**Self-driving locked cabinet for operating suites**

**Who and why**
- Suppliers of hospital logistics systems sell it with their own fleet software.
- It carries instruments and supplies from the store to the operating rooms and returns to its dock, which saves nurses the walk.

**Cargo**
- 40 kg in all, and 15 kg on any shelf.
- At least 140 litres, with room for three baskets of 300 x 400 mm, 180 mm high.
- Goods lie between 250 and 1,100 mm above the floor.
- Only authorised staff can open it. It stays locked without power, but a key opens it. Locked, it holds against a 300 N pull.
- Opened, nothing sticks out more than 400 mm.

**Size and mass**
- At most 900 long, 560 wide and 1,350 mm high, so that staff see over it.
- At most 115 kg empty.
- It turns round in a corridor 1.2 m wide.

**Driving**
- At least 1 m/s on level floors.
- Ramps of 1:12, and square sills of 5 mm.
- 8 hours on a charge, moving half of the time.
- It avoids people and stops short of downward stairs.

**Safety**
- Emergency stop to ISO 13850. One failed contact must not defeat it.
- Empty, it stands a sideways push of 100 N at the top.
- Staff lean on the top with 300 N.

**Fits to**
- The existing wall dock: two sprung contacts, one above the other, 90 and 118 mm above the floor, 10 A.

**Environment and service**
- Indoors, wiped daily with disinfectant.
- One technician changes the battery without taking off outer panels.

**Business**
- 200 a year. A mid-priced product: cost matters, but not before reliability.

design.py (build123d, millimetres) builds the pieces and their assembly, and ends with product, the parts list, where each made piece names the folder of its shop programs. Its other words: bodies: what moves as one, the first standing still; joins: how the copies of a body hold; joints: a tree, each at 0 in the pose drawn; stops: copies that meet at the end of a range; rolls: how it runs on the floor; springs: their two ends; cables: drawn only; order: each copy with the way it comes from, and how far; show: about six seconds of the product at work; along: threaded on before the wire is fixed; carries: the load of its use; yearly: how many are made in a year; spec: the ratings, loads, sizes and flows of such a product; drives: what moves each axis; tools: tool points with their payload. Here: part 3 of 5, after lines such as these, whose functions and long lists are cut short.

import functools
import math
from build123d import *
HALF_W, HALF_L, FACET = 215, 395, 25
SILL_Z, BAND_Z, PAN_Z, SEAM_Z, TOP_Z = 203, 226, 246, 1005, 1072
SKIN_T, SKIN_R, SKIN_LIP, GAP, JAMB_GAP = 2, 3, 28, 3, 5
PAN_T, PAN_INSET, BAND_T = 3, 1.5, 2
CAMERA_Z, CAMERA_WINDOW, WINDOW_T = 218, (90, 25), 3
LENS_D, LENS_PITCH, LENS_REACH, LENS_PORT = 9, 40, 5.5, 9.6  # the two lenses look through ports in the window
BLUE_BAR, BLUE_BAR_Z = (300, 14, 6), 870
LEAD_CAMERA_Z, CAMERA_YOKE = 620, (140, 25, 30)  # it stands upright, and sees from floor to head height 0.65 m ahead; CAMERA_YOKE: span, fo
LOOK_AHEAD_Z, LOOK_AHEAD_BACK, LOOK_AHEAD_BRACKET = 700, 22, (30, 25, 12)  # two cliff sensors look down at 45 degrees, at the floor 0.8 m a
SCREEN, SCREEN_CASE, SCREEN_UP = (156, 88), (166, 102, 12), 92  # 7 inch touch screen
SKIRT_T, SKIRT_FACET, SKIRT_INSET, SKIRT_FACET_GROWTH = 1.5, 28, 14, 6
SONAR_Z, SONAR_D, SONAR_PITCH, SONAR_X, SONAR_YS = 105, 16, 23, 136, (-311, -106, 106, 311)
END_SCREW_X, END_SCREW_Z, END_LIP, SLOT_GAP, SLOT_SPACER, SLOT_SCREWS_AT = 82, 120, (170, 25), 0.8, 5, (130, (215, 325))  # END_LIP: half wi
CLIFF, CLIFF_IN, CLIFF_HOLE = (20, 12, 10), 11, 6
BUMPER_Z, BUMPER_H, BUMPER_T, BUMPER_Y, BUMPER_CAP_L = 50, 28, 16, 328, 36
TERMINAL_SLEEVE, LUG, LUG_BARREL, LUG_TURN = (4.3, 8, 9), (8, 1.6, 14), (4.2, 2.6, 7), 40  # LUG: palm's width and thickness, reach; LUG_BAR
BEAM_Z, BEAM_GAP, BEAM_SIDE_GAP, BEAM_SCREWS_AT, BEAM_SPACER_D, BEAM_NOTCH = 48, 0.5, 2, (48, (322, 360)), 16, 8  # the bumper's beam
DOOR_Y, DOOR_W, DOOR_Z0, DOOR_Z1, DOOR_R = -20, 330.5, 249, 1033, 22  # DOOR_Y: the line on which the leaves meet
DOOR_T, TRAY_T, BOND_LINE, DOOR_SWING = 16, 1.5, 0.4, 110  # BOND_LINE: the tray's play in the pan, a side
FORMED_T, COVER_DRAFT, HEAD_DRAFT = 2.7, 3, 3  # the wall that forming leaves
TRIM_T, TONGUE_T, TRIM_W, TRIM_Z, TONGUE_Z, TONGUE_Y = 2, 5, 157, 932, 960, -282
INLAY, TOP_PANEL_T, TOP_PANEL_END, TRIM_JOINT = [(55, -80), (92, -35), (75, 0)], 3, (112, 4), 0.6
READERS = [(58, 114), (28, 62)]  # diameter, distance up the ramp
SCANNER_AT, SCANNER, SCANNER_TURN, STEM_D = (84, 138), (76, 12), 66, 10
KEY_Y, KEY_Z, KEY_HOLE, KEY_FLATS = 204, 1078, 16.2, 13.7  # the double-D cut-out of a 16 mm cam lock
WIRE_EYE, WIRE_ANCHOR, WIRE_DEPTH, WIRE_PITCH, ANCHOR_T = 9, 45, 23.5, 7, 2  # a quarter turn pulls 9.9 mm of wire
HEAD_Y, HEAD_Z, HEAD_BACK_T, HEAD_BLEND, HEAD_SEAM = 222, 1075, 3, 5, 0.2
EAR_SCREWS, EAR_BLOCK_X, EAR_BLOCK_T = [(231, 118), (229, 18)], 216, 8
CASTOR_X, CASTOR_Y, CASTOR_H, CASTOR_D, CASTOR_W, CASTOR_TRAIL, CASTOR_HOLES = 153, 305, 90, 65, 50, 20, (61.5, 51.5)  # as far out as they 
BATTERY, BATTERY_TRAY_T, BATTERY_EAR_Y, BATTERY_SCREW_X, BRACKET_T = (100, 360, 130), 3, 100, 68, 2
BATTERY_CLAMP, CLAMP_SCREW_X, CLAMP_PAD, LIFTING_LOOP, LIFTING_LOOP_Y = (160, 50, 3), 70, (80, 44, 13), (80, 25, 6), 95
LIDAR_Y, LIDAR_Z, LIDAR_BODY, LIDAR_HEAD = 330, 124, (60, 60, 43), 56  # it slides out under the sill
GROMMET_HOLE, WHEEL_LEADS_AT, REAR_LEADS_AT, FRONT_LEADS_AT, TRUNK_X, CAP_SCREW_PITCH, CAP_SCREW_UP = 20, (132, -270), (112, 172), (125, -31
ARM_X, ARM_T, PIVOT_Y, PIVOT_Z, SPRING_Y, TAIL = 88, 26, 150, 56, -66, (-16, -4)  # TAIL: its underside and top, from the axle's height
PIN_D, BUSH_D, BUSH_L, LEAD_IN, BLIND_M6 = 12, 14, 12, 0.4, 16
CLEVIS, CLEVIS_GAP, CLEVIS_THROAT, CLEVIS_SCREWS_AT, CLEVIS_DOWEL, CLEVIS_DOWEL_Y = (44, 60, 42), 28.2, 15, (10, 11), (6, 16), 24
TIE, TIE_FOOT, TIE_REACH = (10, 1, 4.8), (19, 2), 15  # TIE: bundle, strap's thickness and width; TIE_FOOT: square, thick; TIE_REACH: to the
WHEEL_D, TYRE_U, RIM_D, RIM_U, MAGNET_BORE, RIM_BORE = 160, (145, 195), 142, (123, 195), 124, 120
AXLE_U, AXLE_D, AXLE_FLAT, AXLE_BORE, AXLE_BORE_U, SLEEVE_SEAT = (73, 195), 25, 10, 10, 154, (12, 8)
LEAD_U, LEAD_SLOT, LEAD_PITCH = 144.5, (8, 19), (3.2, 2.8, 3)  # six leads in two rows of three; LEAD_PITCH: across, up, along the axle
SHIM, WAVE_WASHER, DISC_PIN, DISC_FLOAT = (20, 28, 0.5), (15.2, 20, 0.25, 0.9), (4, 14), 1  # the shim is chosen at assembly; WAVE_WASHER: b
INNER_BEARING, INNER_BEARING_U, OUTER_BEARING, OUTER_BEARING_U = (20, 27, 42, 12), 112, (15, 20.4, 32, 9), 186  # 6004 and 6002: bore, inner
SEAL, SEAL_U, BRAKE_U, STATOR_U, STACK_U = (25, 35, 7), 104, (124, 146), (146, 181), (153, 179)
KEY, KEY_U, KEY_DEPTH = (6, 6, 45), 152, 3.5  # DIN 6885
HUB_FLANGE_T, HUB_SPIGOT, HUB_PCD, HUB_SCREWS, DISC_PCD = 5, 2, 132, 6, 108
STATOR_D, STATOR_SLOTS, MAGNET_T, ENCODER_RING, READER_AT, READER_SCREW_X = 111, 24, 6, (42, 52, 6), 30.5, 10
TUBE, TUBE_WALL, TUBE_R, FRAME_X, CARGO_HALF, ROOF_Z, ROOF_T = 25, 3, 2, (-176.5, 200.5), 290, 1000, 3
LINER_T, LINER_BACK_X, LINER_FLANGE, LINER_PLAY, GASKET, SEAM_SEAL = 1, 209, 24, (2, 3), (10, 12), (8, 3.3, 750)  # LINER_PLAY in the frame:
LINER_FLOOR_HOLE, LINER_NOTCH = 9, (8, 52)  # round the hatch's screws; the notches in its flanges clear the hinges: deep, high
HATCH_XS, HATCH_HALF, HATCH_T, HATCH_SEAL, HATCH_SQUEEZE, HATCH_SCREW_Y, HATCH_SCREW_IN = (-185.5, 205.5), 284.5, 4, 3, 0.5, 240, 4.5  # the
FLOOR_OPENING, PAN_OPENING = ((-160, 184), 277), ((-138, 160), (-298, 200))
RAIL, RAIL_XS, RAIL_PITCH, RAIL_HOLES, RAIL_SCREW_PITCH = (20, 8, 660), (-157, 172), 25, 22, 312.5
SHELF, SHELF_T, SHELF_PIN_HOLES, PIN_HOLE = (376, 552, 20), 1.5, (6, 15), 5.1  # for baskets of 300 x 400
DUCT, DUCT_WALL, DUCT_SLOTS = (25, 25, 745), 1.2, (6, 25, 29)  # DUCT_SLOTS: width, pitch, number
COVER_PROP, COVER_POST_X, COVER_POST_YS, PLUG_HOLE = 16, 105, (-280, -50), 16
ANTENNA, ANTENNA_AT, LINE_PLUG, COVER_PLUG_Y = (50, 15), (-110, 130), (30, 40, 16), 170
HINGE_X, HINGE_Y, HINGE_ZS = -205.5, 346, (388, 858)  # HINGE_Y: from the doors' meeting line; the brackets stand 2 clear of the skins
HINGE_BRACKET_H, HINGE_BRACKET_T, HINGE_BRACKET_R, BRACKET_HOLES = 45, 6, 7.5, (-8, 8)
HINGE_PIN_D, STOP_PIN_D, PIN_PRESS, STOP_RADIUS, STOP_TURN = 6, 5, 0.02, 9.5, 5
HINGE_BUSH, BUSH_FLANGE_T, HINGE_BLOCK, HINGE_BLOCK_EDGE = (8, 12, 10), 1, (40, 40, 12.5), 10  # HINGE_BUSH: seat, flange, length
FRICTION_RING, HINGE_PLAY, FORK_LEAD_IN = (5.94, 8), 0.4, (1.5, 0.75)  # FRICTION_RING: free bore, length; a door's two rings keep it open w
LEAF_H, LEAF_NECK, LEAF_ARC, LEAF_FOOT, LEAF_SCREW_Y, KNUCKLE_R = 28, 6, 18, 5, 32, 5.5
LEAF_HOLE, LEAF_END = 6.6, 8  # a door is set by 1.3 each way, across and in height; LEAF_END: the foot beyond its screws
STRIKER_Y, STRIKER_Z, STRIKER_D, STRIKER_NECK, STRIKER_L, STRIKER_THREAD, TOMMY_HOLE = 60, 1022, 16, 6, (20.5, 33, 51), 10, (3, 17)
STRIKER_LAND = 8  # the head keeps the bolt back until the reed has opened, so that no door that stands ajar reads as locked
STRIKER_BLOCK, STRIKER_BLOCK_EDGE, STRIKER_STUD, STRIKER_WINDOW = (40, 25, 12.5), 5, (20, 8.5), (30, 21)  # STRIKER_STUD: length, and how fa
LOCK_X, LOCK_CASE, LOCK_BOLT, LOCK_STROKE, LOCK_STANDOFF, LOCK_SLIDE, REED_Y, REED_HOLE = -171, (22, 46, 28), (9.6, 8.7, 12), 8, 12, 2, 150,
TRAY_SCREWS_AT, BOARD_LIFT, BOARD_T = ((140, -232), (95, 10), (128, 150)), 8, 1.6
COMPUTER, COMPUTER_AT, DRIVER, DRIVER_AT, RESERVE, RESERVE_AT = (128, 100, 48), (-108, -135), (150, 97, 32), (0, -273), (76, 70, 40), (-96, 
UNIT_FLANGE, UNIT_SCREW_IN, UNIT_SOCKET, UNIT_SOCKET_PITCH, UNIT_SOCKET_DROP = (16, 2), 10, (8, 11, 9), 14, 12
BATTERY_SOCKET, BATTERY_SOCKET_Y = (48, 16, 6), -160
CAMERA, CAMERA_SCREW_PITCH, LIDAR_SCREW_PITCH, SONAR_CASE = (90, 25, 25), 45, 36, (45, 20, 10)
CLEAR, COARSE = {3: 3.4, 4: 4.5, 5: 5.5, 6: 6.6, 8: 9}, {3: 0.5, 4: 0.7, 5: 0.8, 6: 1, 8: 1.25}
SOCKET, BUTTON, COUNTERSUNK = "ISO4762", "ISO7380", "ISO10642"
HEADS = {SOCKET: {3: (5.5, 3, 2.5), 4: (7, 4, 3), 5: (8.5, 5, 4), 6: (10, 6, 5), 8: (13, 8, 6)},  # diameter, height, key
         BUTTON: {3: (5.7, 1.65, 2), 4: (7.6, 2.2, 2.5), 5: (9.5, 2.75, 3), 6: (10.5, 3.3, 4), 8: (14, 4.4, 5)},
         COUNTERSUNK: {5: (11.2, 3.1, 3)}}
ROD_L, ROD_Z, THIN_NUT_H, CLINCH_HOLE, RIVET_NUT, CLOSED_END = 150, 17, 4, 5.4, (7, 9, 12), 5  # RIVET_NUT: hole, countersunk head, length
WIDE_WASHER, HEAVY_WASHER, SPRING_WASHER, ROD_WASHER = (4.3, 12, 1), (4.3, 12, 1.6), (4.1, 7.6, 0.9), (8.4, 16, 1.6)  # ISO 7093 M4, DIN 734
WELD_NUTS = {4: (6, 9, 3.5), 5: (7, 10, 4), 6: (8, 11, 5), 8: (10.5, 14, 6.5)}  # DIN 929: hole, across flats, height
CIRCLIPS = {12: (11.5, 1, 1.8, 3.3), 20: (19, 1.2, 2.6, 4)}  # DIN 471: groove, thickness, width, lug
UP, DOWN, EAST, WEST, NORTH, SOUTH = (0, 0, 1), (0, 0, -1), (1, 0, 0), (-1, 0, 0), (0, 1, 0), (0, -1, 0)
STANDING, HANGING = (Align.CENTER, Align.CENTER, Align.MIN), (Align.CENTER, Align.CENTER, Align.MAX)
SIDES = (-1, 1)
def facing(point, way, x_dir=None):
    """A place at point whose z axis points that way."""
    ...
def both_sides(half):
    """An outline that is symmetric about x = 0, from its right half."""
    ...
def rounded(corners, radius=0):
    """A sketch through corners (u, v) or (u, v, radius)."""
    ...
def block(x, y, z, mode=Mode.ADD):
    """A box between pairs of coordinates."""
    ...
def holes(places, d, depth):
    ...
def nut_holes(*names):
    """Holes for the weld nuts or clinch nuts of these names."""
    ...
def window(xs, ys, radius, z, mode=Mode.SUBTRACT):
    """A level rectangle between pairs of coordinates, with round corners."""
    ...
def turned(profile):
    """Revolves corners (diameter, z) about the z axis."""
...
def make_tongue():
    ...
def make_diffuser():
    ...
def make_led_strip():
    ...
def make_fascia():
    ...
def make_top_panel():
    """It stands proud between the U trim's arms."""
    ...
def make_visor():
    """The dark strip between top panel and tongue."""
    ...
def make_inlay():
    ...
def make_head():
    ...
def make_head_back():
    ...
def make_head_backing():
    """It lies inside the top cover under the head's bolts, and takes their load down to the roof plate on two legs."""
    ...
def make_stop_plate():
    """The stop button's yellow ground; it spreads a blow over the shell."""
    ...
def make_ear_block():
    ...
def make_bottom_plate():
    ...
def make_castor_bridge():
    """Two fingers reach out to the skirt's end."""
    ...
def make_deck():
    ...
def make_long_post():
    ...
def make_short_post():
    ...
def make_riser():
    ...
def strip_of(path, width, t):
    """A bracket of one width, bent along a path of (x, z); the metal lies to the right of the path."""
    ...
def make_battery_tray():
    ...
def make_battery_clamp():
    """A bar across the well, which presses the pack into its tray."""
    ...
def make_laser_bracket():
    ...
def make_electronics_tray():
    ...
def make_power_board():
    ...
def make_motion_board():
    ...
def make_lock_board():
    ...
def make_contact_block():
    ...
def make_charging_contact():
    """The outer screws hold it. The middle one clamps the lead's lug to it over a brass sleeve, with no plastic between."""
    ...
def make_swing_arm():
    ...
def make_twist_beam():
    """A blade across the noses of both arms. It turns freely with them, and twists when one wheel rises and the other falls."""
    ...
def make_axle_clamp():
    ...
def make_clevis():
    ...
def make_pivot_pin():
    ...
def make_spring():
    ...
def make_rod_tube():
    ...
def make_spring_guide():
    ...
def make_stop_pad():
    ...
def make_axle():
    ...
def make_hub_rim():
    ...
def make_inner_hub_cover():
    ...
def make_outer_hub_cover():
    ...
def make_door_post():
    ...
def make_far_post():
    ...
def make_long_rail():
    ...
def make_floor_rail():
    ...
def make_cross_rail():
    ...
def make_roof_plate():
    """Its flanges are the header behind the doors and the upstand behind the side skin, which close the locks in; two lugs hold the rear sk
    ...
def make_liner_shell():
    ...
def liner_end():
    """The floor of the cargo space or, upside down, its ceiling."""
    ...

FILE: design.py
def make_liner_lid():
    with BuildPart() as lid:
        add(liner_end())
        holes([LID_PLACE.inverse() * place for place in LID_PLUGS], PLUG_HOLE, 2)  # the way to the top cover's screws
    return lid.part


def make_liner_floor():
    """A rim round the service opening."""
    with BuildPart() as rim:
        add(liner_end())
        window(FLOOR_OPENING[0], pair(FLOOR_OPENING[1]), 4, pair(2 * LINER_T, -CARGO_H / 2))
        holes([ENDS[1].inverse() * place for place in NUTS["Hatch nut"][2]], LINER_FLOOR_HOLE, 2)
    return rim.part


def make_floor_hatch():
    with BuildPart() as hatch:
        window(HATCH_XS, pair(HATCH_HALF, DOOR_Y), 4, (HATCH_Z, HATCH_Z + HATCH_T), Mode.ADD)
        with Locations(*HATCH_SCREWS):
            CounterSinkHole(CLEAR[5] / 2, HEADS[COUNTERSUNK][5][0] / 2, HATCH_T + 1, 90)
    return hatch.part


def make_shelf_rail():
    with BuildPart() as rail:
        Box(RAIL[0], RAIL[2], RAIL[1], align=STANDING)
        holes([Pos(0, v) for v in RAIL_HOLE_VS], PIN_HOLE, RAIL[1] + 1)  # for 5 mm shelf pins
        holes([Pos(0, v) for v in (-RAIL_SCREW_PITCH, 0, RAIL_SCREW_PITCH)], 5, RAIL[1] + 1)  # tapped M5
    return rail.part


def make_shelf():
    """It hangs on its four pins by notches in the end flanges."""
    top = SHELF[2] - 4
    rim = [(x, y, top) for x, y in both_sides([(SHELF[0] / 2, y) for y in pair(SHELF[1] / 2)])]
    with BuildPart() as shelf:
        add(folded([rim, *(flange(rim[k - 1], rim[k], (0, 0, -SHELF[2])) for k in range(4))], SHELF_T))
        with BuildSketch(Plane.XZ):
            with Locations(*((x, -5.2) for x in pair((RAIL_XS[1] - RAIL_XS[0]) / 2))):
                SlotOverall(15.4, 5.6, rotation=90)
        extrude(amount=SHELF[1], both=True, mode=Mode.SUBTRACT)
    return shelf.part


def make_camera_bracket():
    top = PAN_Z - PAN_T
    with BuildPart() as bracket:
        add(Rot(0, 0, 90) * strip_of([(CAMERA_Y, CAMERA_Z - 10), (CAMERA_Y, top), (CAMERA_Y + 28, top)], 70, BRACKET_T))
        nut_holes("Camera bracket nut")
        holes(CAMERA_SCREWS, CLEAR[3], 3)
    return bracket.part


def make_camera_yoke():
    """Bonded inside the rear skin, it holds the leading camera behind its window."""
    (span, foot, wide), skin = CAMERA_YOKE, CAMERA[2] + 0.5
    with BuildPart() as yoke:
        add(strip_of([(-span / 2 - foot, skin), (-span / 2, skin), (-span / 2, 0), (span / 2, 0), (span / 2, skin), (span / 2 + foot, skin)], wide, BRACKET_T))
        holes([Pos(x, 0) for x in pair(CAMERA_SCREW_PITCH / 2)], CLEAR[3], 3)
    return yoke.part


def make_look_ahead_bracket():
    """Bonded inside the rear skin, it aims a cliff sensor down through its window."""
    (wide, foot, end), face = LOOK_AHEAD_BRACKET, LOOK_AHEAD_BACK - SKIRT_T
    bend, leg = face * math.sqrt(2), (face + end) / math.sqrt(2)
    with BuildPart() as bracket:
        add(strip_of([(bend - leg, -leg), (bend, 0), (bend + foot, 0)], wide, SKIRT_T))
        holes([LOOK_AHEAD_SENSOR], CLIFF_HOLE, 3)
    return bracket.part


# Hinges and strikers
def fork_outline():
    """The room between a hinge bracket's ears as (x, z), open at both ends and flared where the leaf comes in."""
    (long, deep), half, beyond = FORK_LEAD_IN, HINGE_SLOT / 2, 15
    upper = [(WEB_X + TUBE / 2 + beyond, half), (long - KNUCKLE_R, half), (-KNUCKLE_R - long, half + 2 * deep), (-KNUCKLE_R - beyond, half + 2 * deep)]
    return [*upper, *((x, -z) for x, z in reversed(upper))]


def make_hinge_bracket():
    """A fork round the leaf: hinge pin and stop pin are held at both ends, and the door cannot be lifted off."""
    (x0, x1), half, edge = pair(TUBE / 2, WEB_X), HINGE_BRACKET_H / 2, -STOP_RADIUS - 4.5
    ear = [(x0, WEB_Y, 0), (x1, WEB_Y, 0), (x1, -12), (x0 - 6, KNUCKLE_R), (-KNUCKLE_R, KNUCKLE_R, KNUCKLE_R), (-KNUCKLE_R, edge, 4.5), (x0, edge, HINGE_BRACKET_R)]
    with BuildPart() as bracket:
        extrude(rounded(ear, 3), half, both=True)
        extrude(Plane.XZ.offset(-WEB_Y - HINGE_BRACKET_T) * rounded(fork_outline()), -2 * x1, mode=Mode.SUBTRACT)
        holes([Pos(0, 0)], HINGE_PIN_D - PIN_PRESS, half)
        holes([Pos(STOP_AT)], STOP_PIN_D - PIN_PRESS, half)
        holes([facing((WEB_X, WEB_Y, z), NORTH) for z in BRACKET_HOLES], CLEAR[5], HINGE_BRACKET_T + 1)
    return bracket.part


def make_hinge_leaf():
    """A swan neck that passes round the jamb; its straight leg meets the stop pin when the door is open."""
    leg = DOOR_SWING - 90 - STOP_TURN + math.degrees(math.asin((LEAF_NECK + STOP_PIN_D) / 2 / STOP_RADIUS))
    face, outer = TRAY_X - HINGE_X, LEAF_ARC + LEAF_NECK
    with BuildPart() as leaf:
        with BuildSketch() as neck:
            Circle(outer)
            Circle(LEAF_ARC, mode=Mode.SUBTRACT)
            with Locations(Rot(0, 0, leg) * Pos(0, LEAF_NECK / 2)):
                Rectangle(4 * outer, 2 * outer, align=(Align.CENTER, Align.MIN), mode=Mode.SUBTRACT)
            with Locations((face, 0)):
                Rectangle(2 * outer, 4 * outer, align=(Align.MAX, Align.CENTER), mode=Mode.SUBTRACT)
            with Locations(Rot(0, 0, leg)):
                Rectangle(outer - 1, LEAF_NECK, align=(Align.MIN, Align.CENTER))
            Circle(KNUCKLE_R)
            with Locations((face, -LEAF_ARC)):
                Rectangle(LEAF_FOOT, LEAF_SCREW_Y + LEAF_END - LEAF_ARC, align=(Align.MIN, Align.MAX))
            hollows = [Rot(0, 0, leg) * Pos(KNUCKLE_R - 1, s * LEAF_NECK / 2) for s in SIDES] + [Rot(0, 0, leg) * Pos(LEAF_ARC, -LEAF_NECK / 2), Pos(face + LEAF_FOOT, 4 - outer)]
            fillet([neck.vertices().sort_by_distance(p.position)[0] for p in hollows], 3.2)
        extrude(amount=LEAF_H / 2, both=True)
        Hole(HINGE_BUSH[0] / 2)
        holes([facing((face, -LEAF_SCREW_Y, z), EAST) for z in pair(LEAF_H / 4)], LEAF_HOLE, LEAF_FOOT + 0.5)
    return leaf.part


def make_hinge_block():
    """Bonded between pan and tray, it takes the leaf's screws."""
    with BuildPart() as filler:
        with Locations((0, HINGE_BLOCK_EDGE - HINGE_BLOCK[1] / 2)):
            Box(*HINGE_BLOCK, align=STANDING)
        holes([Pos(x, 0) for x in pair(LEAF_H / 4)], 4, HINGE_BLOCK[2] + 1)
    return filler.part


def make_striker():
    """A grooved pin with a cone that pushes the lock's bolt aside."""
    neck, head, tip = STRIKER_L
    with BuildPart() as pin:
        turned([(0, 0), (STRIKER_D, 0), (STRIKER_D, neck), (STRIKER_NECK, neck), (STRIKER_NECK, head), (STRIKER_D, head), (STRIKER_D, head + STRIKER_LAND), (4, tip), (0, tip)])
        Hole(2.5, STRIKER_THREAD)
        holes([facing((0, 0, TOMMY_HOLE[1]), EAST)], TOMMY_HOLE[0], STRIKER_D)  # it is screwed on and off with the door hung
    return pin.part


def make_striker_block():
    """Bonded between pan and tray, it takes the striker's stud."""
    with BuildPart() as filler:
        with Locations((0, STRIKER_BLOCK_EDGE - STRIKER_BLOCK[1] / 2)):
            Box(*STRIKER_BLOCK, align=HANGING)
        Hole(2.5)
    return filler.part


# Standard parts
def ring(bore, d, start, end):
    with BuildPart() as part:
        turned([(bore, start), (d, start), (d, end), (bore, end)])
    return part.part


def hexagon(across, start, end, mode=Mode.ADD):
    with BuildSketch(Plane.XY.offset(start), mode=Mode.PRIVATE) as flats:
        RegularPolygon(across / 2, 6, major_radius=False)
    extrude(flats.sketch, end - start, dir=UP, mode=mode)


@functools.cache
def make_screw(standard, d, length):
    head, high, key = HEADS[standard][d]
    crown = [(head, 0.9 * high), (0.9 * head, high)] if standard == SOCKET else [(head, 0.15 * high), (0.9 * head, 0.4 * high), (0.7 * head, 0.75 * high), (1.2 * key, high)]
    seat, top = (-high, 0) if standard == COUNTERSUNK else (0, high)
    with BuildPart() as screw:
        turned([(0, -length), (0.8 * d, -length), (d, 0.1 * d - length), (d, seat), (head, 0), *crown * (top > 0), (0, top)])
        hexagon(key, top - 0.55 * high, top, Mode.SUBTRACT)
    return screw.part


def screws(name):
    *size, places = SCREWS[name]
    return [place * make_screw(*size) for place in places]


def make_nut(d, across, high, collar=0):
    with BuildPart() as nut:
        hexagon(across, 0, high)
        if collar:
            Cylinder(0.45 * across, high + collar, align=STANDING)
        Hole(d / 2)
    return nut.part


def make_dowel(d, length):
    with BuildPart() as pin:
        Cylinder(d / 2, length, align=STANDING)
        chamfer(pin.edges().filter_by(GeomType.CIRCLE), d / 10)
    return pin.part


def make_clinch_nut():
    with BuildPart() as nut:
        turned([(4, -0.9), (5.4, -0.9), (5.4, 0), (7.9, 0), (7.9, 2), (4, 2)])
    return nut.part


def make_weld_nut(d):
    hole, across, high = WELD_NUTS[d]
    with BuildPart() as nut:
        hexagon(across, 0, high)
        Cylinder(hole / 2 - 0.1, 0.6, align=HANGING)
        Hole(d / 2)
    return nut.part


def nuts(name):
    kind, d, places = NUTS[name]
    nut = make_weld_nut(d) if kind == "weld" else make_clinch_nut() if kind == "clinch" else make_rivet_nut(closed=kind == "closed rivet")
    return [place * nut for place in places]


def make_rivet_nut(closed):
    hole, head, length = RIVET_NUT
    end = -length - CLOSED_END * closed
    inside = [(0, end), (0, end + 2), (5, end + 2)] if closed else [(5, end)]
    with BuildPart() as nut:  # without the collar that setting folds behind the wall
        turned([(5.6, 0), (head, 0), (hole, (hole - head) / 2), (hole, end + 0.4), (hole - 0.8, end), *inside, (5, -length / 2), (5.6, -length / 2)])
    return nut.part


def make_stud(d, length):
    with BuildPart() as stud:
        turned([(0, -length), (0.76 * d, -length), (d, 0.12 * d - length), (d, 0), (0, 0)])
    return stud.part


def make_washer(size):
    bore, d, t = size
    return ring(bore, d, 0, t)


def make_friction_ring():
    bore, length = FRICTION_RING
    return ring(bore, HINGE_BUSH[0], -length / 2, length / 2)  # a split sleeve, whose waves are drawn solid


def make_lug():
    (wide, t, reach), (d, bore, length) = LUG, LUG_BARREL
    with BuildPart() as lug:
        with BuildSketch():
            SlotCenterPoint(((reach - length - wide / 2 + 1) / 2, 0), (0, 0), wide)
            Circle(WIDE_WASHER[0] / 2, mode=Mode.SUBTRACT)
        extrude(amount=t)
        with Locations(facing((reach, 0, d / 2), WEST)):
            Cylinder(d / 2, length, align=STANDING)
            Hole(bore / 2, length - 1)
    return lug.part


def make_wave_washer():
    bore, d, t, high = WAVE_WASHER
    wave = lambda r: Edge.make_spline([(r * math.cos(a), r * math.sin(a), (high - t) / 2 * (1 + math.cos(3 * a))) for a in (math.radians(10 * k) for k in range(36))], periodic=True)
    with BuildPart() as washer:  # as fitted; it is 1.6 high when free
        extrude(Face.make_surface_from_curves(wave(bore / 2), wave(d / 2)), t, dir=UP)
    return washer.part


def make_hole_plug():
    with BuildPart() as plug:
        turned([(0, 0), (13.7, 0), (13.7, -9), (15, -9), (PLUG_HOLE + 0.7, -LINER_T - 0.1), (PLUG_HOLE - 0.1, -LINER_T - 0.1), (PLUG_HOLE - 0.1, 0), (20, 0), (20, 1.2), (18, 1.5), (0, 1.5)])
        with PolarLocations(PLUG_HOLE / 2, 6):
            Box(4, 1.5, 9, align=HANGING, mode=Mode.SUBTRACT)  # slits between the six fingers
    return plug.part


def make_circlip(shaft):
    groove, t, wide, lug = CIRCLIPS[shaft]
    with BuildPart() as clip:
        with BuildSketch():
            with Locations((0, 0.2 * wide)):
                Circle(groove / 2 + 0.8 * wide)
            Rectangle(3 * lug, groove / 2 + lug, align=(Align.CENTER, Align.MAX))
            Circle(groove / 2 + lug, mode=Mode.INTERSECT)
            Circle(groove / 2, mode=Mode.SUBTRACT)
            Rectangle(lug, shaft, align=(Align.CENTER, Align.MAX), mode=Mode.SUBTRACT)
            with Locations(*((x, -(groove + lug) / 2 + 0.8) for x in pair(lug))):
                Circle(lug / 4, mode=Mode.SUBTRACT)
        extrude(amount=t)
    return clip.part


def make_inner_ring(bearing):
    return ring(bearing[0], bearing[1], 0, bearing[3])


def make_outer_ring(bearing):
    return ring(bearing[1] + 0.6, bearing[2], 0, bearing[3])


def make_bush(bore, seat, collar, length):
    end = BUSH_FLANGE_T - length
    with BuildPart() as bush:
        turned([(bore, end), (seat - 1, end), (seat, end + 0.8), (seat, 0), (collar, 0), (collar, BUSH_FLANGE_T), (bore, BUSH_FLANGE_T)])
    return bush.part


def make_grommet():
    with BuildPart() as grommet:
        turned([(17.5, -7), (19, -7), (GROMMET_HOLE + 0.8, -3.1), (GROMMET_HOLE - 0.1, -3.1), (GROMMET_HOLE - 0.1, 0), (23, 0), (23, 1.5), (18.5, 1.5), (17.5, 1)])
        with PolarLocations(GROMMET_HOLE / 2, 4):
            Box(4, 1.5, 7, align=HANGING, mode=Mode.SUBTRACT)  # slits between the four fingers
    return grommet.part


def make_tie_mount():
    """A stand-off with its cable tie drawn shut; the bundle runs along x."""
    (bundle, strap, width), (foot, foot_t) = TIE, TIE_FOOT
    with BuildPart() as mount:
        Box(foot, foot, foot_t, align=STANDING)
        Box(width, width, TIE_REACH, align=STANDING)
        with Locations(facing((0, 0, TIE_REACH), EAST)):
            Cylinder(bundle / 2 + strap, width)
            Cylinder(bundle / 2, width, mode=Mode.SUBTRACT)
    return mount.part


def make_wiring_duct():
    with BuildPart() as duct:
        Box(*DUCT)
        Box(DUCT[0] - 2 * DUCT_WALL, DUCT[1] - 2 * DUCT_WALL, DUCT[2], mode=Mode.SUBTRACT)
        with BuildSketch(Plane.YZ), GridLocations(0, DUCT_SLOTS[1], 1, DUCT_SLOTS[2]):
            Rectangle(DUCT[1] - 9, DUCT_SLOTS[0])
        extrude(amount=DUCT[0], both=True, mode=Mode.SUBTRACT)
    return duct.part


def make_shelf_pin():
    with BuildPart() as pin:
        turned([(0, -7.5), (4, -7.5), (5, -7), (5, 0), (7, 0), (7, 1.5), (5, 1.5), (5, 8), (4, 8.5), (0, 8.5)])
    return pin.part


def make_shaft_seal():
    d, outside, wide = SEAL
    with BuildPart() as seal:
        turned([(d + 3, 0), (outside, 0), (outside, wide), (outside - 2.5, wide), (outside - 2.5, 2), (d + 4.5, 2), (d + 4.5, wide - 0.4), (d + 3, wide - 0.4), (d, 5), (d + 3, 2)])
    return seal.part


def make_parallel_key():
    with BuildPart() as key:
        with BuildSketch(Plane.XZ.offset(INNER_BEARING[0] / 2 - KEY_DEPTH)):
            SlotOverall(KEY[2], KEY[0], rotation=90)
        extrude(amount=KEY[1])
    return key.part


# Castors
def make_castor_plate():
    with BuildPart() as plate:
        with BuildSketch():
            RectangleRounded(77, 67, 6)
            with GridLocations(*CASTOR_HOLES, 2, 2):
                Circle(4.1, mode=Mode.SUBTRACT)
        extrude(amount=-2.5)
        turned([(0, -2.5), (36, -2.5), (46, -6.5), (10, -6.5), (10, -14.2), (15, -14.2), (10, -16.6), (0, -16.6)])  # upper race and king pin
    return plate.part


def make_castor_fork():
    axle = CASTOR_D / 2 - CASTOR_H
    leg = rounded([(-15, -20, 0), (-CASTOR_TRAIL - 12, axle - 11, 9), (9 - CASTOR_TRAIL, axle - 11, 9), (15, -20, 0)])
    with BuildPart() as fork:
        turned([(0, -17), (15.4, -17), (15.4, -14), (10.2, -14), (10.2, -7), (46, -7), (50, -11.5), (50, -14), (34, -21), (0, -21)])  # lower race
        extrude(Plane.XZ * leg, 6, both=True)
        holes([facing((-CASTOR_TRAIL, 0, axle), NORTH)], 10.2, 7)
    return fork.part


def make_castor_wheel():
    out = CASTOR_W / 2
    half = [(10, 6.3), (18, 6.3), (18, 7), (CASTOR_D - 3, 7), (CASTOR_D, 8.5), (CASTOR_D, out - 1.5), (CASTOR_D - 3, out), (46, out), (44, out - 4), (18, out - 4), (16, out - 1), (0, out - 1)]
    with BuildPart() as wheels:  # the twin wheels and their axle are drawn as one
        turned([*((d, -z) for d, z in reversed(half)), *half])
    return wheels.part


# Motor, brake and encoder in the hub
def keyed_bore(start, end):
    holes([Pos(0, 0, start)], INNER_BEARING[0], end - start + 1)
    block(pair(KEY[0] / 2), (0, KEY_DEPTH - KEY[1] - INNER_BEARING[0] / 2 - 0.3), (start, end), Mode.SUBTRACT)


def make_stator():
    (start, end), (low, high) = STATOR_U, STACK_U
    with BuildPart() as stator:
        turned([(0, start), (30, start), (30, end - 6), (70, end - 6), (70, low), (STATOR_D, low), (STATOR_D, high), (74, high), (74, end), (0, end)])
        with Locations((0, 0, low)), PolarLocations(STATOR_D / 2, STATOR_SLOTS):
            Box(6, 3, high - low, align=STANDING, mode=Mode.SUBTRACT)
        for a, b in ((low - 4, low), (high, high + 4)):  # coil ends
            turned([(78, a), (104, a), (104, b), (78, b)])
        keyed_bore(start, end)
        block(pair(LEAD_SLOT[0] / 2), (0, 16), (start, start + 6), Mode.SUBTRACT)  # the leads come out here
        holes([Pos(x, READER_AT, end) for x in pair(READER_SCREW_X)], 3, 7)
        holes([Pos(0, READER_AT, end)], 5, 7)  # the encoder's lead
    return stator.part


def make_brake_body():
    start, end = BRAKE_U
    with BuildPart() as body:
        turned([(0, start), (INNER_BEARING[1], start), (INNER_BEARING[1], start + 3), (96, start + 3), (96, start + 6.8), (50, start + 6.8), (50, start + 9.2),
                (96, start + 9.2), (96, end - 5), (30, end - 5), (30, end), (0, end)])
        keyed_bore(start, end)
        block(pair(LEAD_SLOT[0] / 2), (0, 16), (end - 5, end), Mode.SUBTRACT)
        block(pair(4), (READER_AT + 6, READER_AT + 14), (end - 5, end - 0.5))  # the lead's outlet
    return body.part


def make_brake_disc():
    """It floats on the hub's three pins, so that the armature clamps it from both sides."""
    start, end = RIM_U[0] + HUB_SPIGOT + DISC_FLOAT, BRAKE_U[0] + 9
    with BuildPart() as disc:
        turned([(100, start), (116, start), (116, end), (56, end), (56, end - 2), (100, end - 2)])
        holes(DISC_PINS, CLEAR[DISC_PIN[0]], 2 * DISC_PIN[1])
    return disc.part


def make_encoder_reader():
    with BuildPart() as reader:
        Box(2 * READER_SCREW_X + 6, 8, 3, align=STANDING)
        Box(12, 8, 11, align=STANDING)
        holes([Pos(x, 0) for x in pair(READER_SCREW_X)], CLEAR[3], 4)
    return reader.part


def make_tyre():
    with BuildPart() as tyre:
        turned([(RIM_D + 0.1, TYRE_U[0]), (WHEEL_D, TYRE_U[0]), (WHEEL_D, TYRE_U[1]), (RIM_D + 0.1, TYRE_U[1])])
        fillet(tyre.edges().filter_by(GeomType.CIRCLE).group_by(SortBy.RADIUS)[-1], 5)
    return tyre.part


def make_cable_gland():
    with BuildPart() as gland:
        turned([(AXLE_BORE, SLEEVE_SEAT[1]), SLEEVE_SEAT, (SLEEVE_SEAT[0], 0), (17, 0), (17, -3), (AXLE_BORE + 2, -3), (AXLE_BORE, -1)])
    return gland.part


# Supply, computer and sensors
def make_battery():
    with BuildPart() as pack:
        Box(*BATTERY, align=STANDING)
        fillet(pack.edges(), 4)
        with Locations((0, BATTERY_SOCKET_Y, BATTERY[2])):
            Box(*BATTERY_SOCKET, align=STANDING)  # keyed sockets for power, CAN and the main switch
        with Locations(*grid([0], pair(LIFTING_LOOP_Y), BATTERY[2])):  # webbing loops
            Box(*LIFTING_LOOP, align=STANDING)
            Box(LIFTING_LOOP[0] - 16, LIFTING_LOOP[1], LIFTING_LOOP[2] - 1.5, align=STANDING, mode=Mode.SUBTRACT)
    return pack.part


def make_reserve_battery():
    (w, l, h), (reach, t) = RESERVE, UNIT_FLANGE
    with BuildPart() as pack:
        Box(w, l, h, align=STANDING)
        fillet(pack.edges().filter_by(Axis.Z), 4)
        Box(w + 2 * reach, l / 2, t, align=STANDING)
        with GridLocations(w + reach, 0, 2, 1):
            Hole(CLEAR[4] / 2)
    return pack.part


def flanged_unit(size, fins):
    """A finned case on a flange, with a row of sockets on each side."""
    (w, l, h), (reach, t) = size, UNIT_FLANGE
    with BuildPart() as unit:
        Box(w + 2 * reach, l, t, align=STANDING)
        Box(w, l, h, align=STANDING)
        with Locations((0, 0, h)), GridLocations(w / fins, 0, fins - 1, 1):
            Box(w / fins / 2, l, 8, align=HANGING, mode=Mode.SUBTRACT)
        with Locations((0, 0, h - UNIT_SOCKET_DROP)), GridLocations(w, UNIT_SOCKET_PITCH, 2, 5):
            Box(*UNIT_SOCKET)
        with GridLocations(w + reach, l - 2 * UNIT_SCREW_IN, 2, 2):
            Hole(CLEAR[4] / 2)
    return unit.part


def make_laser_scanner():
    with BuildPart() as scanner:
        Box(*LIDAR_BODY, align=STANDING)
        fillet(scanner.edges().filter_by(Axis.Z), 8)
        Cylinder(LIDAR_HEAD / 2, LIDAR_BODY[2] + 35, align=STANDING)
        fillet(scanner.edges().group_by(Axis.Z)[-1], 5)
        holes([Pos(x, 0) for x in pair(LIDAR_SCREW_PITCH / 2)], 4, 8)
    return scanner.part


def make_depth_camera():
    with BuildPart() as camera:
        with BuildSketch():
            SlotOverall(*CAMERA[:2])
        extrude(amount=CAMERA[2])
        with Locations(*grid(pair(LENS_PITCH / 2), [0], CAMERA[2])):
            Cylinder(LENS_D / 2, LENS_REACH, align=STANDING)
        holes(grid(pair(LENS_PITCH / 2), [0], CAMERA[2] + LENS_REACH), LENS_D - 3, 0.5)
        holes([Pos(0, 0, CAMERA[2])], LENS_D, 1)  # the infrared projector, which shines through the window
        holes([Pos(x, 0) for x in pair(CAMERA_SCREW_PITCH / 2)], 3, 6)
    return camera.part


def make_sonar():
    with BuildPart() as sonar:
        Box(*SONAR_CASE, align=HANGING)
        with GridLocations(SONAR_PITCH, 0, 2, 1):
            Cylinder(SONAR_D / 2 - 0.15, SKIRT_T + 1, align=STANDING)
        holes([Pos(x, 0, SKIRT_T + 1) for x in pair(SONAR_PITCH / 2)], SONAR_D - 4, 1)
    return sonar.part


def make_cliff_sensor():
    with BuildPart() as sensor:
        Box(*CLIFF, align=STANDING)
        Cylinder(CLIFF_HOLE / 2 - 0.2, SKIRT_T, align=HANGING)
    return sensor.part


def make_antenna():
    with BuildPart() as puck:
        Cylinder(ANTENNA[0] / 2, ANTENNA[1], align=STANDING)
        fillet(puck.edges().group_by(Axis.Z)[-1], 5)
    return puck.part


def make_line_plug():
    with BuildPart() as plug:
        Box(*LINE_PLUG, align=STANDING)
        block(pair(4), pair(LINE_PLUG[1] / 4), (LINE_PLUG[2], LINE_PLUG[2] + 3))  # latch
    return plug.part


def make_reader(d):
    with BuildPart() as reader:
        turned([(0, -14), (STEM_D, -14), (STEM_D, 0), (d, 0), (d, TRIM_T + 1), (d - 3, TRIM_T + 2.5), (0.6 * d, TRIM_T + 2.5), (0.55 * d, TRIM_T + 1), (0, TRIM_T + 1)])
    return reader.part


def make_code_scanner():
    with BuildPart() as scanner:
        with BuildSketch():
            SlotOverall(*SCANNER)
        extrude(amount=TRIM_T + 5)
        fillet(scanner.edges().group_by(Axis.Z)[-1], 2)
        Cylinder(STEM_D / 2, 14, align=HANGING)
    return scanner.part


def make_screen():
    with BuildPart() as screen:
        Box(*SCREEN_CASE, align=HANGING)
        with BuildSketch():
            RectangleRounded(SCREEN[0] - 1, SCREEN[1] - 1, 3)
        extrude(amount=SKIN_T)
    return screen.part


def make_blue_bar():
    with BuildPart() as bar:
        with BuildSketch():
            SlotOverall(*BLUE_BAR[:2])
        extrude(amount=BLUE_BAR[2])
        fillet(bar.edges().group_by(Axis.Z)[-1], 3)
    return bar.part


def make_speaker():
    with BuildPart() as speaker:
        turned([(0, -5.5), (17, -5.5), (17, -3.5), (33, -3.5), (34, -1.2), (40, -1.2), (40, 0), (34.8, 0), (12, -2.2), (0, -1)])
    return speaker.part


# Switches and locks
def make_button_body():
    with BuildPart() as body:
        turned([(0, -30), (17, -30), (17, -16), (19, -16), (19, 0), (22, 0), (22, 1.2), (20.4, 2), (14.7, 2), (14.7, -3.1), (0, -3.1)])
        with Locations((0, 0, -30)), GridLocations(4.75, 0, 3, 1):
            Box(0.5, 2.8, 7, align=HANGING)
    return body.part


def make_button_cap():
    with BuildPart() as cap:
        turned([(0, -0.5), (14.5, -0.5), (14.5, 2), (14, 2.3), (0, 2.3)])
    return cap.part

def make_stop_body():
    with BuildPart() as body:
        turned([(0, -13), (22, -13), (22, 0), (29.5, 0), (29.5, 10), (27.5, 11), (18.3, 11), (18.3, 5.2), (0, 5.2)])
    return body.part


def make_stop_head():
    with BuildPart() as head:
        turned([(0, 10.2), (18, 10.2), (18, 20), (30, 20), (30, 39), (0, 39)])
        fillet(head.edges().group_by(Axis.Z)[-1], 9.5)
    return head.part


def make_stop_contacts():
    with BuildPart() as contacts:
        block(pair(14.75), pair(14.75), (-19, -13))
        block(pair(19), pair(10), (-47, -19))
    return contacts.part


def make_lock_barrel():
    with BuildPart() as barrel:
        turned([(11.1, -16), (16, -16), (16, 0), (19, 0), (19, 1.2), (17.4, 2), (11.1, 2)])
        for s in SIDES:
            block(pair(9), (s * (KEY_FLATS / 2 - 0.1), s * 9), (-16, 0), Mode.SUBTRACT)
    return barrel.part


def make_lock_plug():
    with BuildPart() as plug:
        turned([(0, -16.2), (11, -16.2), (11, 2), (0, 2)])
        block(pair(1.15), pair(3.4), (-14.5, 2), Mode.SUBTRACT)
    return plug.part


def make_lock_cam():
    with BuildPart() as cam:
        with BuildSketch(Plane.XY.offset(-16.2)):
            with Locations((11.75, 0)):
                SlotOverall(36.5, 13)
        extrude(amount=-2)
        hexagon(7, -21.7, -18.2)
        holes([Pos(WIRE_EYE, 0, -16.2)], 3, 3)  # drilled for the wires on fitting
    return cam.part


def make_lock_key():
    with BuildPart() as key:
        with BuildSketch(Plane.YZ):
            with Locations((0, -14)):
                Rectangle(6.5, 24, align=(Align.CENTER, Align.MIN))
            with Locations((0, 16)):
                Ellipse(11, 12)
            with Locations((0, 22.5)):
                Circle(2.5, mode=Mode.SUBTRACT)
        extrude(amount=1, both=True)
    return key.part


def make_door_lock():
    w, l, h = LOCK_CASE
    with BuildPart() as case:
        block(pair(w / 2), (-l, 0), (0, h))
        block((0, w / 2 + 14), (-l, 0), (0, 2))
        block(pair(LOCK_BOLT[0] / 2 + 0.1), (-14 - LOCK_STROKE, 0), pair(LOCK_BOLT[2] / 2 + 0.1, STRIKER_Z - ROOF_TOP), Mode.SUBTRACT)
        with BuildSketch(), Locations(*LOCK_HOLES):
            SlotCenterToCenter(2 * LOCK_SLIDE, CLEAR[4], rotation=90)
        extrude(amount=2, mode=Mode.SUBTRACT)
    return case.part


def make_lock_bolt():
    x, reach = LOCK_BOLT[0] / 2, LOCK_BOLT[1]
    with BuildPart() as bolt:
        extrude(Plane.XY.offset(STRIKER_Z - ROOF_TOP) * rounded([(-x, -14), (x, -14), (x, reach), (x - 2.5, reach), (-x, reach - 7)]), LOCK_BOLT[2] / 2, both=True)
    return bolt.part


def make_reed_switch():
    with BuildPart() as reed:
        turned([(0, -20), (6, -20), (6, 0), (8, 0), (8, 1), (0, 1)])
    return reed.part


def make_door_gasket():
    wide, thick = GASKET
    with BuildPart() as gasket:  # drawn free, and solid where it is hollow; the doors press it by a quarter
        with BuildSketch():
            RectangleRounded(2 * (CARGO_HALF + 1 + wide), CARGO_H + 14 + 2 * wide, 4)
            Rectangle(2 * (CARGO_HALF + 1), CARGO_H + 14, mode=Mode.SUBTRACT)
        extrude(amount=thick)
    return gasket.part


def make_foam_pad(size):
    with BuildPart() as pad:  # drawn free, and pressed by a third where it sits
        Box(*size)
    return pad.part


def make_seam_seal():
    wide, fitted, length = SEAM_SEAL
    with BuildPart() as seal:  # drawn as the other door bends it: free, its lip stands 5 high, and it seals a gap of 1.5 to 4.5
        extrude(rounded([(0, 0), (wide, 0), (wide, 0.8), (2.6, 0.8), (wide, fitted - 0.7), (wide - 0.4, fitted), (0, 0.8)]), length / 2, both=True)
    return seal.part


def make_hatch_seal():
    """It fills the joint between hatch and walls, flush with the floor."""
    (left, right), out, z = HATCH_XS, HATCH_SEAL - HATCH_SQUEEZE, (HATCH_Z, HATCH_Z + HATCH_T)
    with BuildPart() as seal:  # drawn free, and solid where it is hollow; the hatch presses it by a sixth
        window((left - out, right + out), pair(HATCH_HALF + out, DOOR_Y), LINER_T, z, Mode.ADD)
        window((left + HATCH_SQUEEZE, right - HATCH_SQUEEZE), pair(HATCH_HALF - HATCH_SQUEEZE, DOOR_Y), 4 - HATCH_SQUEEZE, z)
    return seal.part


HERE = Location()
FORKS = [castor * CASTOR_TURN for castor in CASTORS]
CASTOR_AXLES = [fork * facing((-CASTOR_TRAIL, 0, CASTOR_D / 2 - CASTOR_H), NORTH) for fork in FORKS]
PIN_ENDS = [pivot * Rot(turn, 0, 0) for pivot in PIVOTS for turn in (180, 0)]
HEAD_NUTS = [HEAD * Pos(*p) for p in HEAD_BOLTS]
ALL_HINGES, ALL_LEAVES = [*HINGES[-1], *HINGES[1]], [*LEAVES[-1], *LEAVES[1]]
HINGE_BUSHES = [facing(leaf.position + Vector(0, 0, s * LEAF_H / 2), (0, 0, s)) for leaf in ALL_LEAVES for s in SIDES]
SMALL_INSERTS = [*sunk([*BUMPER_CAP_SCREWS, *CONTACT_BLOCK_SCREWS], SKIRT_T), *sunk(SCREWS["Handle screw"][3], TRAY_T)]

if __name__ == "__main__":
    assembly = Compound(children=[
        HERE * make_bottom_plate(),  # Bottom plate-1
        *[Rot(0, 0, turn) * make_castor_bridge() for turn in (180, 0)],  # Castor bridge
        *[place * ring(CLEAR[8], BEAM_SPACER_D, 0, BEAM_Z - PLATE_TOP) for place in BEAM_SPACERS],  # Bumper beam spacer
        HERE * make_bumper_beam(),  # Bumper beam-1
        *[place * make_castor_plate() for place in CASTORS],  # Castor plate
        *[place * make_castor_fork() for place in FORKS],  # Castor fork
        *[place * make_castor_wheel() for place in CASTOR_AXLES],  # Castor wheel
        *[place * make_long_post() for place in LONG_POSTS],  # Long post
        *[place * make_short_post() for place in SHORT_POSTS],  # Short post
        HERE * make_deck(),  # Deck-1
        *[place * make_riser() for place in RISERS],  # Riser
        *[place * make_grommet() for place in (*DECK_GROMMETS, *PAN_GROMMETS, HEAD * Pos(0, HEAD_LEAD_UP))],  # Grommet

        *[place * make_swing_arm() for place in ARMS],  # Swing arm
        *[place * make_bush(PIN_D, BUSH_D, 20, BUSH_L) for place in lifted(PIN_ENDS, ARM_T / 2)],  # Pivot bush
        *[place * make_axle_clamp() for place in sunk(ARMS, AXLE_FLAT)],  # Axle clamp
        *[place * make_clevis() for place in CLEVISES],  # Clevis
        *[place * make_dowel(*CLEVIS_DOWEL) for place in CLEVIS_DOWELS],  # Clevis dowel
        *[place * make_pivot_pin() for place in PIVOTS],  # Pivot pin
        *[place * make_circlip(PIN_D) for place in lifted(PIN_ENDS, CLEVIS[0] / 2)],  # Pivot circlip
        *[place * ring(0, 8, -ROD_L, 0) for place in lifted(RODS, ROD_Z + ROD_L)],  # Spring rod
        *[place * make_nut(8, 13, THIN_NUT_H) for place in lifted(RODS, PLATE_TOP)],  # Rod nut
        *[place * make_rod_tube() for place in lifted(RODS, DROOP_PAD_Z)],  # Rod tube
        *[place * make_stop_pad() for place in (*lifted(RODS, DROOP_PAD_Z), *lifted(RODS, BUMP_PAD_Z))],  # Stop pad
        *[place * make_spring() for place in lifted(RODS, SPRING_Z)],  # Spring
        *[place * make_spring_guide() for place in lifted(RODS, SPRING_TOP)],  # Spring guide
        *[place * make_washer(ROD_WASHER) for place in lifted(RODS, GUIDE_TOP)],  # Preload washer
        *[place * make_nut(8, 13, 6.8, 2.4) for place in lifted(RODS, GUIDE_TOP + ROD_WASHER[2])],  # Preload nut
        HERE * make_twist_beam(),  # Twist beam-1
        *[place * make_tie_mount() for place in (*DECK_TIES, *ARM_TIES)],  # Cable tie mount

        *[place * make_axle() for place in HUBS],  # Axle
        *[place * make_parallel_key() for place in lifted(HUBS, KEY_U)],  # Parallel key
        *[place * make_brake_body() for place in HUBS],  # Brake body
        *[place * make_brake_disc() for place in HUBS],  # Brake disc
        *[place * make_dowel(*DISC_PIN) for place in in_hubs(DISC_PINS)],  # Brake disc pin
        *[place * make_stator() for place in HUBS],  # Stator
        *[place * ring(MAGNET_BORE - 2 * MAGNET_T, MAGNET_BORE - 0.1, *STACK_U) for place in HUBS],  # Magnet ring
        *[place * ring(*SHIM[:2], 0, SHIM[2]) for place in lifted(HUBS, STATOR_U[1])],  # Stator shim
        *[place * make_circlip(INNER_BEARING[0]) for place in lifted(HUBS, CIRCLIP_U)],  # Stator circlip
        *[place * make_wave_washer() for place in lifted(HUBS, OUTER_SHOULDER_U)],  # Bearing spring
        *[place * make_encoder_reader() for place in in_hubs([Pos(0, READER_AT, STATOR_U[1])])],  # Encoder reader
        *[place * ring(ENCODER_RING[0] + 0.05, ENCODER_RING[1], -ENCODER_RING[2], 0) for place in lifted(HUBS, RIM_U[1] - HUB_SPIGOT)],  # Encoder ring
        *[place * make_inner_ring(INNER_BEARING) for place in lifted(HUBS, INNER_BEARING_U)],  # Inner bearing inner ring
        *[place * make_outer_ring(INNER_BEARING) for place in lifted(HUBS, INNER_BEARING_U)],  # Inner bearing outer ring
        *[place * make_inner_ring(OUTER_BEARING) for place in lifted(HUBS, OUTER_BEARING_U)],  # Outer bearing inner ring
        *[place * make_outer_ring(OUTER_BEARING) for place in lifted(HUBS, OUTER_BEARING_U)],  # Outer bearing outer ring
        *[place * make_shaft_seal() for place in lifted(HUBS, SEAL_U)],  # Shaft seal
        *[place * make_inner_hub_cover() for place in HUBS],  # Inner hub cover
        *[place * make_outer_hub_cover() for place in HUBS],  # Outer hub cover
        *[place * make_hub_rim() for place in HUBS],  # Hub rim
        *[place * make_tyre() for place in HUBS],  # Tyre
        *[place * make_cable_gland() for place in lifted(HUBS, AXLE_U[0])],  # Axle grommet

        HERE * make_battery_tray(),  # Battery tray-1
        Pos(0, 0, BATTERY_Z) * make_battery(),  # Battery-1
        HERE * make_battery_clamp(),  # Battery clamp-1
        Pos(0, 0, TRAY_TOP - CLAMP_PAD[2] / 2) * make_foam_pad(CLAMP_PAD),  # Clamp pad-1
        RESERVE_PLACE * make_reserve_battery(),  # Reserve battery-1
        HERE * make_laser_bracket(),  # Laser bracket-1
        Pos(0, LIDAR_Y, LIDAR_Z) * make_laser_scanner(),  # Laser scanner-1
        HERE * make_electronics_tray(),  # Electronics tray-1
        COMPUTER_PLACE * flanged_unit(COMPUTER, 16),  # Computer-1
        DRIVER_PLACE * flanged_unit(DRIVER, 12),  # Motor driver-1
        BOARD_PLACES["power"] * make_power_board(),  # Power board-1
        BOARD_PLACES["motion"] * make_motion_board(),  # Motion board-1

        HERE * make_skirt_far_side(),  # Skirt far side-1
        HERE * make_skirt_door_side(),  # Skirt door side-1
        HERE * make_skirt_light_end(),  # Skirt light end-1
        HERE * make_skirt_console_end(),  # Skirt console end-1
        HERE * make_slot_floor(),  # Slot floor-1
        *[place * ring(4.3, 8, -SLOT_SPACER, 0) for place in sunk(SLOT_SCREWS, SKIRT_T)],  # Slot floor spacer
        *[place * ring(6.4, 18, 0, 1.6) for place in SKIRT_SCREWS],  # Skirt washer
        *[place * make_sonar() for place in sunk(SONARS, SKIRT_T)],  # Sonar pair
        *[place * make_cliff_sensor() for place in (*CLIFFS, *(bracket * LOOK_AHEAD_SENSOR for bracket in LOOK_AHEADS))],  # Cliff sensor
        Pos(0, 0, BUMPER_Z) * make_bumper(),  # Bumper switch edge-1
        *[place * make_bumper_cap() for place in BUMPER_CAPS],  # Bumper cap
        CONTACT_PLACE * Pos(0, 0, -SKIRT_T) * make_contact_block(),  # Contact block-1
        *[place * make_charging_contact() for place in CONTACT_PADS],  # Charging contact
        *[place * make_washer(WIDE_WASHER) for place in CONTACT_WASHERS],  # Contact washer
        *[place * make_washer(TERMINAL_SLEEVE) for place in sunk(LUGS, TERMINAL_SLEEVE[2])],  # Terminal sleeve
        *[place * make_lug() for place in LUGS],  # Ring terminal
        *[place * make_washer(SPRING_WASHER) for place in lifted(LUGS, LUG[1])],  # Terminal spring washer
        SKIRT_PLUG * make_line_plug(),  # Skirt plug-1
        END_PLUG * make_line_plug(),  # End panel plug-1
        *[place * ring(3, 4, -4, 0) for place in SMALL_INSERTS],  # Small insert
        MAIN_SWITCH * make_button_body(),  # Main switch body-1
        MAIN_SWITCH * make_button_cap(),  # Main switch button-1
        MAIN_SWITCH * Pos(0, 0, -SKIRT_T - 3) * make_nut(19, 22, 3),  # Main switch nut-1

        HERE * make_floor_pan(),  # Floor pan-1
        *[ENDS[e] * Pos(FRAME_X[0], CARGO_HALF + TUBE / 2) * make_door_post() for e in SIDES],  # Door post
        *[Pos(FRAME_X[1], y, FRAME_MID_Z) * make_far_post() for y in POST_YS],  # Far post
        *[facing((FRAME_X[s > 0], DOOR_Y, RAIL_ZS[0]), (0, -s, 0), (-s, 0, 0)) * make_floor_rail() for s in SIDES],  # Floor rail
        *[facing((x, DOOR_Y, RAIL_ZS[1]), NORTH, EAST) * make_long_rail() for x in FRAME_X],  # Long rail
        *[facing((sum(FRAME_X) / 2, y, z), EAST, NORTH) * make_cross_rail() for z in RAIL_ZS for y in POST_YS],  # Cross rail
        HERE * make_roof_plate(),  # Roof plate-1
        *[place * make_wiring_duct() for place in DUCTS],  # Wiring duct
        HERE * make_camera_bracket(),  # Camera bracket-1
        facing((0, CAMERA_Y, CAMERA_Z), SOUTH, EAST) * make_depth_camera(),  # Depth camera-1
        LEAD_CAMERA * make_depth_camera(),  # Depth camera-2
        LEAD_CAMERA * make_camera_yoke(),  # Camera yoke-1
        *[place * make_look_ahead_bracket() for place in LOOK_AHEADS],  # Look-ahead bracket
        ENDS[1] * make_liner_shell(),  # Liner shell-1
        LID_PLACE * make_liner_lid(),  # Liner lid-1
        *[place * make_hole_plug() for place in LID_PLUGS],  # Hole plug
        ENDS[1] * make_liner_floor(),  # Liner floor-1
        HERE * make_hatch_seal(),  # Hatch seal-1
        HERE * make_floor_hatch(),  # Floor hatch-1
        *[place * make_shelf_rail() for place in SHELF_RAILS],  # Shelf rail
        *[place * make_shelf_pin() for place in SHELF_PINS],  # Shelf pin
        *[place * make_shelf() for place in SHELVES],  # Shelf
        facing((FACE_X - LINER_T, DOOR_Y, FRAME_MID_Z), WEST, SOUTH) * make_door_gasket(),  # Door gasket-1

        *[place * make_hinge_bracket() for e in SIDES for place in HINGE_BRACKETS[e]],  # Hinge bracket
        *[place * make_dowel(HINGE_PIN_D, HINGE_BRACKET_H) for place in sunk(ALL_HINGES, HINGE_BRACKET_H / 2)],  # Hinge pin
        *[place * make_dowel(STOP_PIN_D, HINGE_BRACKET_H) for e in SIDES for place in STOP_PINS[e]],  # Hinge stop pin
        *[place * make_bush(HINGE_PIN_D + 0.05, *HINGE_BUSH) for place in HINGE_BUSHES],  # Hinge bush
        *[place * make_friction_ring() for place in ALL_LEAVES],  # Hinge friction ring
        *[place * make_hinge_leaf() for place in ALL_LEAVES],  # Hinge leaf
        *[place * make_washer(HEAVY_WASHER) for e in SIDES for place in LEAF_SCREWS[e]],  # Leaf washer
        HERE * make_front_door_pan(),  # Front door pan-1
        HERE * make_door_corner(),  # Door corner-1
        HERE * make_rear_door_pan(),  # Rear door pan-1
        HERE * make_front_door_tray(),  # Front door tray-1
        HERE * make_rear_door_tray(),  # Rear door tray-1
        *[place * make_hinge_block() for place in HINGE_BLOCKS],  # Hinge block
        Pos(TRAY_X - SEAM_SEAL[0], DOOR_Y - GAP / 2, FRAME_MID_Z + 5) * make_seam_seal(),  # Seam seal-1
        *[place * make_handle() for place in HANDLE_PLACES],  # Handle
        *[place * make_striker() for place in STRIKERS.values()],  # Striker
        *[place * make_striker_block() for place in sunk(STRIKERS.values(), TRAY_T)],  # Striker block
        *[place * make_stud(5, STRIKER_STUD[0]) for place in lifted(STRIKERS.values(), STRIKER_STUD[1])],  # Striker screw
        *[place * ring(0, 8, 0, 3) for place in behind(REEDS.values(), TRAY_X - FACE_X)],  # Door magnet
        *[place * make_reed_switch() for place in REEDS.values()],  # Reed switch
        *[place * make_door_lock() for place in LOCKS],  # Door lock
        *[place * make_lock_bolt() for place in LOCKS],  # Lock bolt
        BOARD_PLACES["lock"] * make_lock_board(),  # Lock board-1
        Pos(*ANTENNA_AT, ROOF_TOP) * make_antenna(),  # Antenna-1
        COVER_PLUG_PLACE * make_line_plug(),  # Cover plug-1
        *[place * ring(3, 4.2, 0, BOARD_LIFT) for place in sunk([*BOARD_POSTS["power"], *BOARD_POSTS["motion"]], BOARD_LIFT)],  # Tray standoff
        *[place * ring(3, 4.2, 0, BOARD_LIFT + 2) for place in sunk(BOARD_POSTS["lock"], BOARD_LIFT + 2)],  # Roof standoff

        HERE * make_front_skin(),  # Front skin-1
        HERE * make_rear_skin(),  # Rear skin-1
        HERE * make_side_skin(),  # Side skin-1
        HERE * make_front_band(),  # Front band-1
        HERE * make_rear_band(),  # Rear band-1
        facing((0, PAN_INSET - HALF_L, CAMERA_Z), SOUTH, EAST) * make_camera_window(),  # Camera window-1
        LEAD_WINDOW * make_camera_window(),  # Camera window-2
        *[place * make_look_ahead_window() for place in LOOK_AHEAD_WINDOWS],  # Look-ahead window
        SCREEN_PLACE * make_screen(),  # Touch screen-1
        BLUE_BAR_PLACE * make_blue_bar(),  # Blue LED bar-1

        HERE * make_top_cover(),  # Top cover-1
        *[place * make_cover_post() for place in COVER_POSTS],  # Cover post
        *[place * make_cover_prop() for place in COVER_PROPS],  # Cover prop
        HERE * make_u_trim(),  # U trim-1
        HERE * make_tongue(),  # Tongue-1
        HERE * make_led_strip(),  # LED strip-1
        HERE * make_diffuser(),  # Diffuser-1
        Pos(0, 0, TOP_Z) * make_top_panel(),  # Top panel-1
        HERE * make_visor(),  # Visor-1
        Pos(0, 0, TOP_Z + TOP_PANEL_T) * make_inlay(),  # Inlay-1
        RAMP * make_fascia(),  # Fascia-1
        READER_PLACES[0] * make_reader(READERS[0][0]),  # Badge reader-1
        READER_PLACES[1] * make_reader(READERS[1][0]),  # Fingerprint reader-1
        SCANNER_PLACE * make_code_scanner(),  # Code scanner-1

        KEY_LOCK * make_lock_barrel(),  # Release lock barrel-1
        KEY_LOCK * make_lock_plug(),  # Release lock plug-1
        KEY_LOCK * make_lock_cam(),  # Release lock cam-1
        KEY_LOCK * make_wire_anchor(),  # Wire anchor-1
        KEY_LOCK * Pos(0, 0, -FORMED_T - ANCHOR_T - 2.5) * make_nut(16, 19, 2.5),  # Release lock nut-1
        KEY_LOCK * make_lock_key(),  # Release key-1
        HEAD_BACK * make_head_back(),  # Head back-1
        HERE * make_head_backing(),  # Head backing-1
        HEAD * make_head(),  # Head-1
        *[HEAD * Pos(0, 0, EAR_BLOCK_T / 2) * Rot(0, turn, 0) * make_ear_block() for turn in (0, 180)],  # Ear block
        *[place * ring(4, 5, -8, 0) for place in (*sunk(EAR_SCREW_PLACES, HEAD_BACK_T), *behind(COVER_POSTS, 0))],  # Large insert
        *[place * make_nut(4, 7, 3.2, 1.8) for place in HEAD_NUTS],  # Head nut
        POWER_ON_HEAD * make_button_body(),  # Power switch body-1
        POWER_ON_HEAD * make_button_cap(),  # Power switch button-1
        POWER_ON_HEAD * Pos(0, 0, -FORMED_T - 3) * make_nut(19, 22, 3),  # Power switch nut-1
        RELEASE_ON_HEAD * make_button_body(),  # Brake release body-1
        RELEASE_ON_HEAD * make_button_cap(),  # Brake release button-1
        RELEASE_ON_HEAD * Pos(0, 0, -FORMED_T - 3) * make_nut(19, 22, 3),  # Brake release nut-1
        STOP_PLATE_PLACE * make_stop_plate(),  # Stop plate-1
        STOP_ON_HEAD * make_stop_body(),  # Emergency stop body-1
        STOP_ON_HEAD * make_stop_head(),  # Emergency stop head-1
        STOP_PLATE_PLACE * Pos(0, 0, -FORMED_T) * ring(22, 29, -6, 0),  # Emergency stop nut-1
        STOP_ON_HEAD * make_stop_contacts(),  # Emergency stop contacts-1
        SPEAKER_ON_HEAD * Pos(0, 0, -FORMED_T) * make_speaker(),  # Speaker-1

        *nuts("Rod foot nut"),  # Rod foot nut
        *nuts("Castor nut"),  # Castor nut
        *nuts("Bumper beam nut"),  # Bumper beam nut
        *nuts("Bridge nut"),  # Bridge nut
        *nuts("Skirt nut"),  # Skirt nut
        *nuts("End panel nut"),  # End panel nut
        *nuts("Battery nut"),  # Battery nut
        *nuts("Deck nut"),  # Deck nut
        *nuts("Unit nut"),  # Unit nut
        *nuts("Camera bracket nut"),  # Camera bracket nut
        *nuts("Peg nut"),  # Peg nut
        *nuts("Roof nut"),  # Roof nut
        *nuts("Backing nut"),  # Backing nut
        *nuts("Hinge nut"),  # Hinge nut
        *nuts("Liner nut"),  # Liner nut
        *nuts("Side skin nut"),  # Side skin nut
        *nuts("Hatch nut"),  # Hatch nut

        *screws("Axle clamp screw"),  # Axle clamp screw
        *screws("Inner hub screw"),  # Inner hub screw
        *screws("Outer hub screw"),  # Outer hub screw
        *screws("Encoder screw"),  # Encoder screw
        *screws("Clevis screw"),  # Clevis screw
        *screws("Twist beam screw"),  # Twist beam screw
        *screws("Bumper beam screw"),  # Bumper beam screw
        *screws("Castor screw"),  # Castor screw
        *screws("Bridge screw"),  # Bridge screw
        *screws("Long post screw"),  # Long post screw
        *screws("Short post screw"),  # Short post screw
        *screws("Battery screw"),  # Battery screw
        *screws("Battery clamp screw"),  # Battery clamp screw
        *screws("Slot floor screw"),  # Slot floor screw
        *screws("Laser screw"),  # Laser screw
        *screws("Laser bracket screw"),  # Laser bracket screw
        *screws("Riser screw"),  # Riser screw
        *screws("Deck screw"),  # Deck screw
        *screws("Unit screw"),  # Unit screw
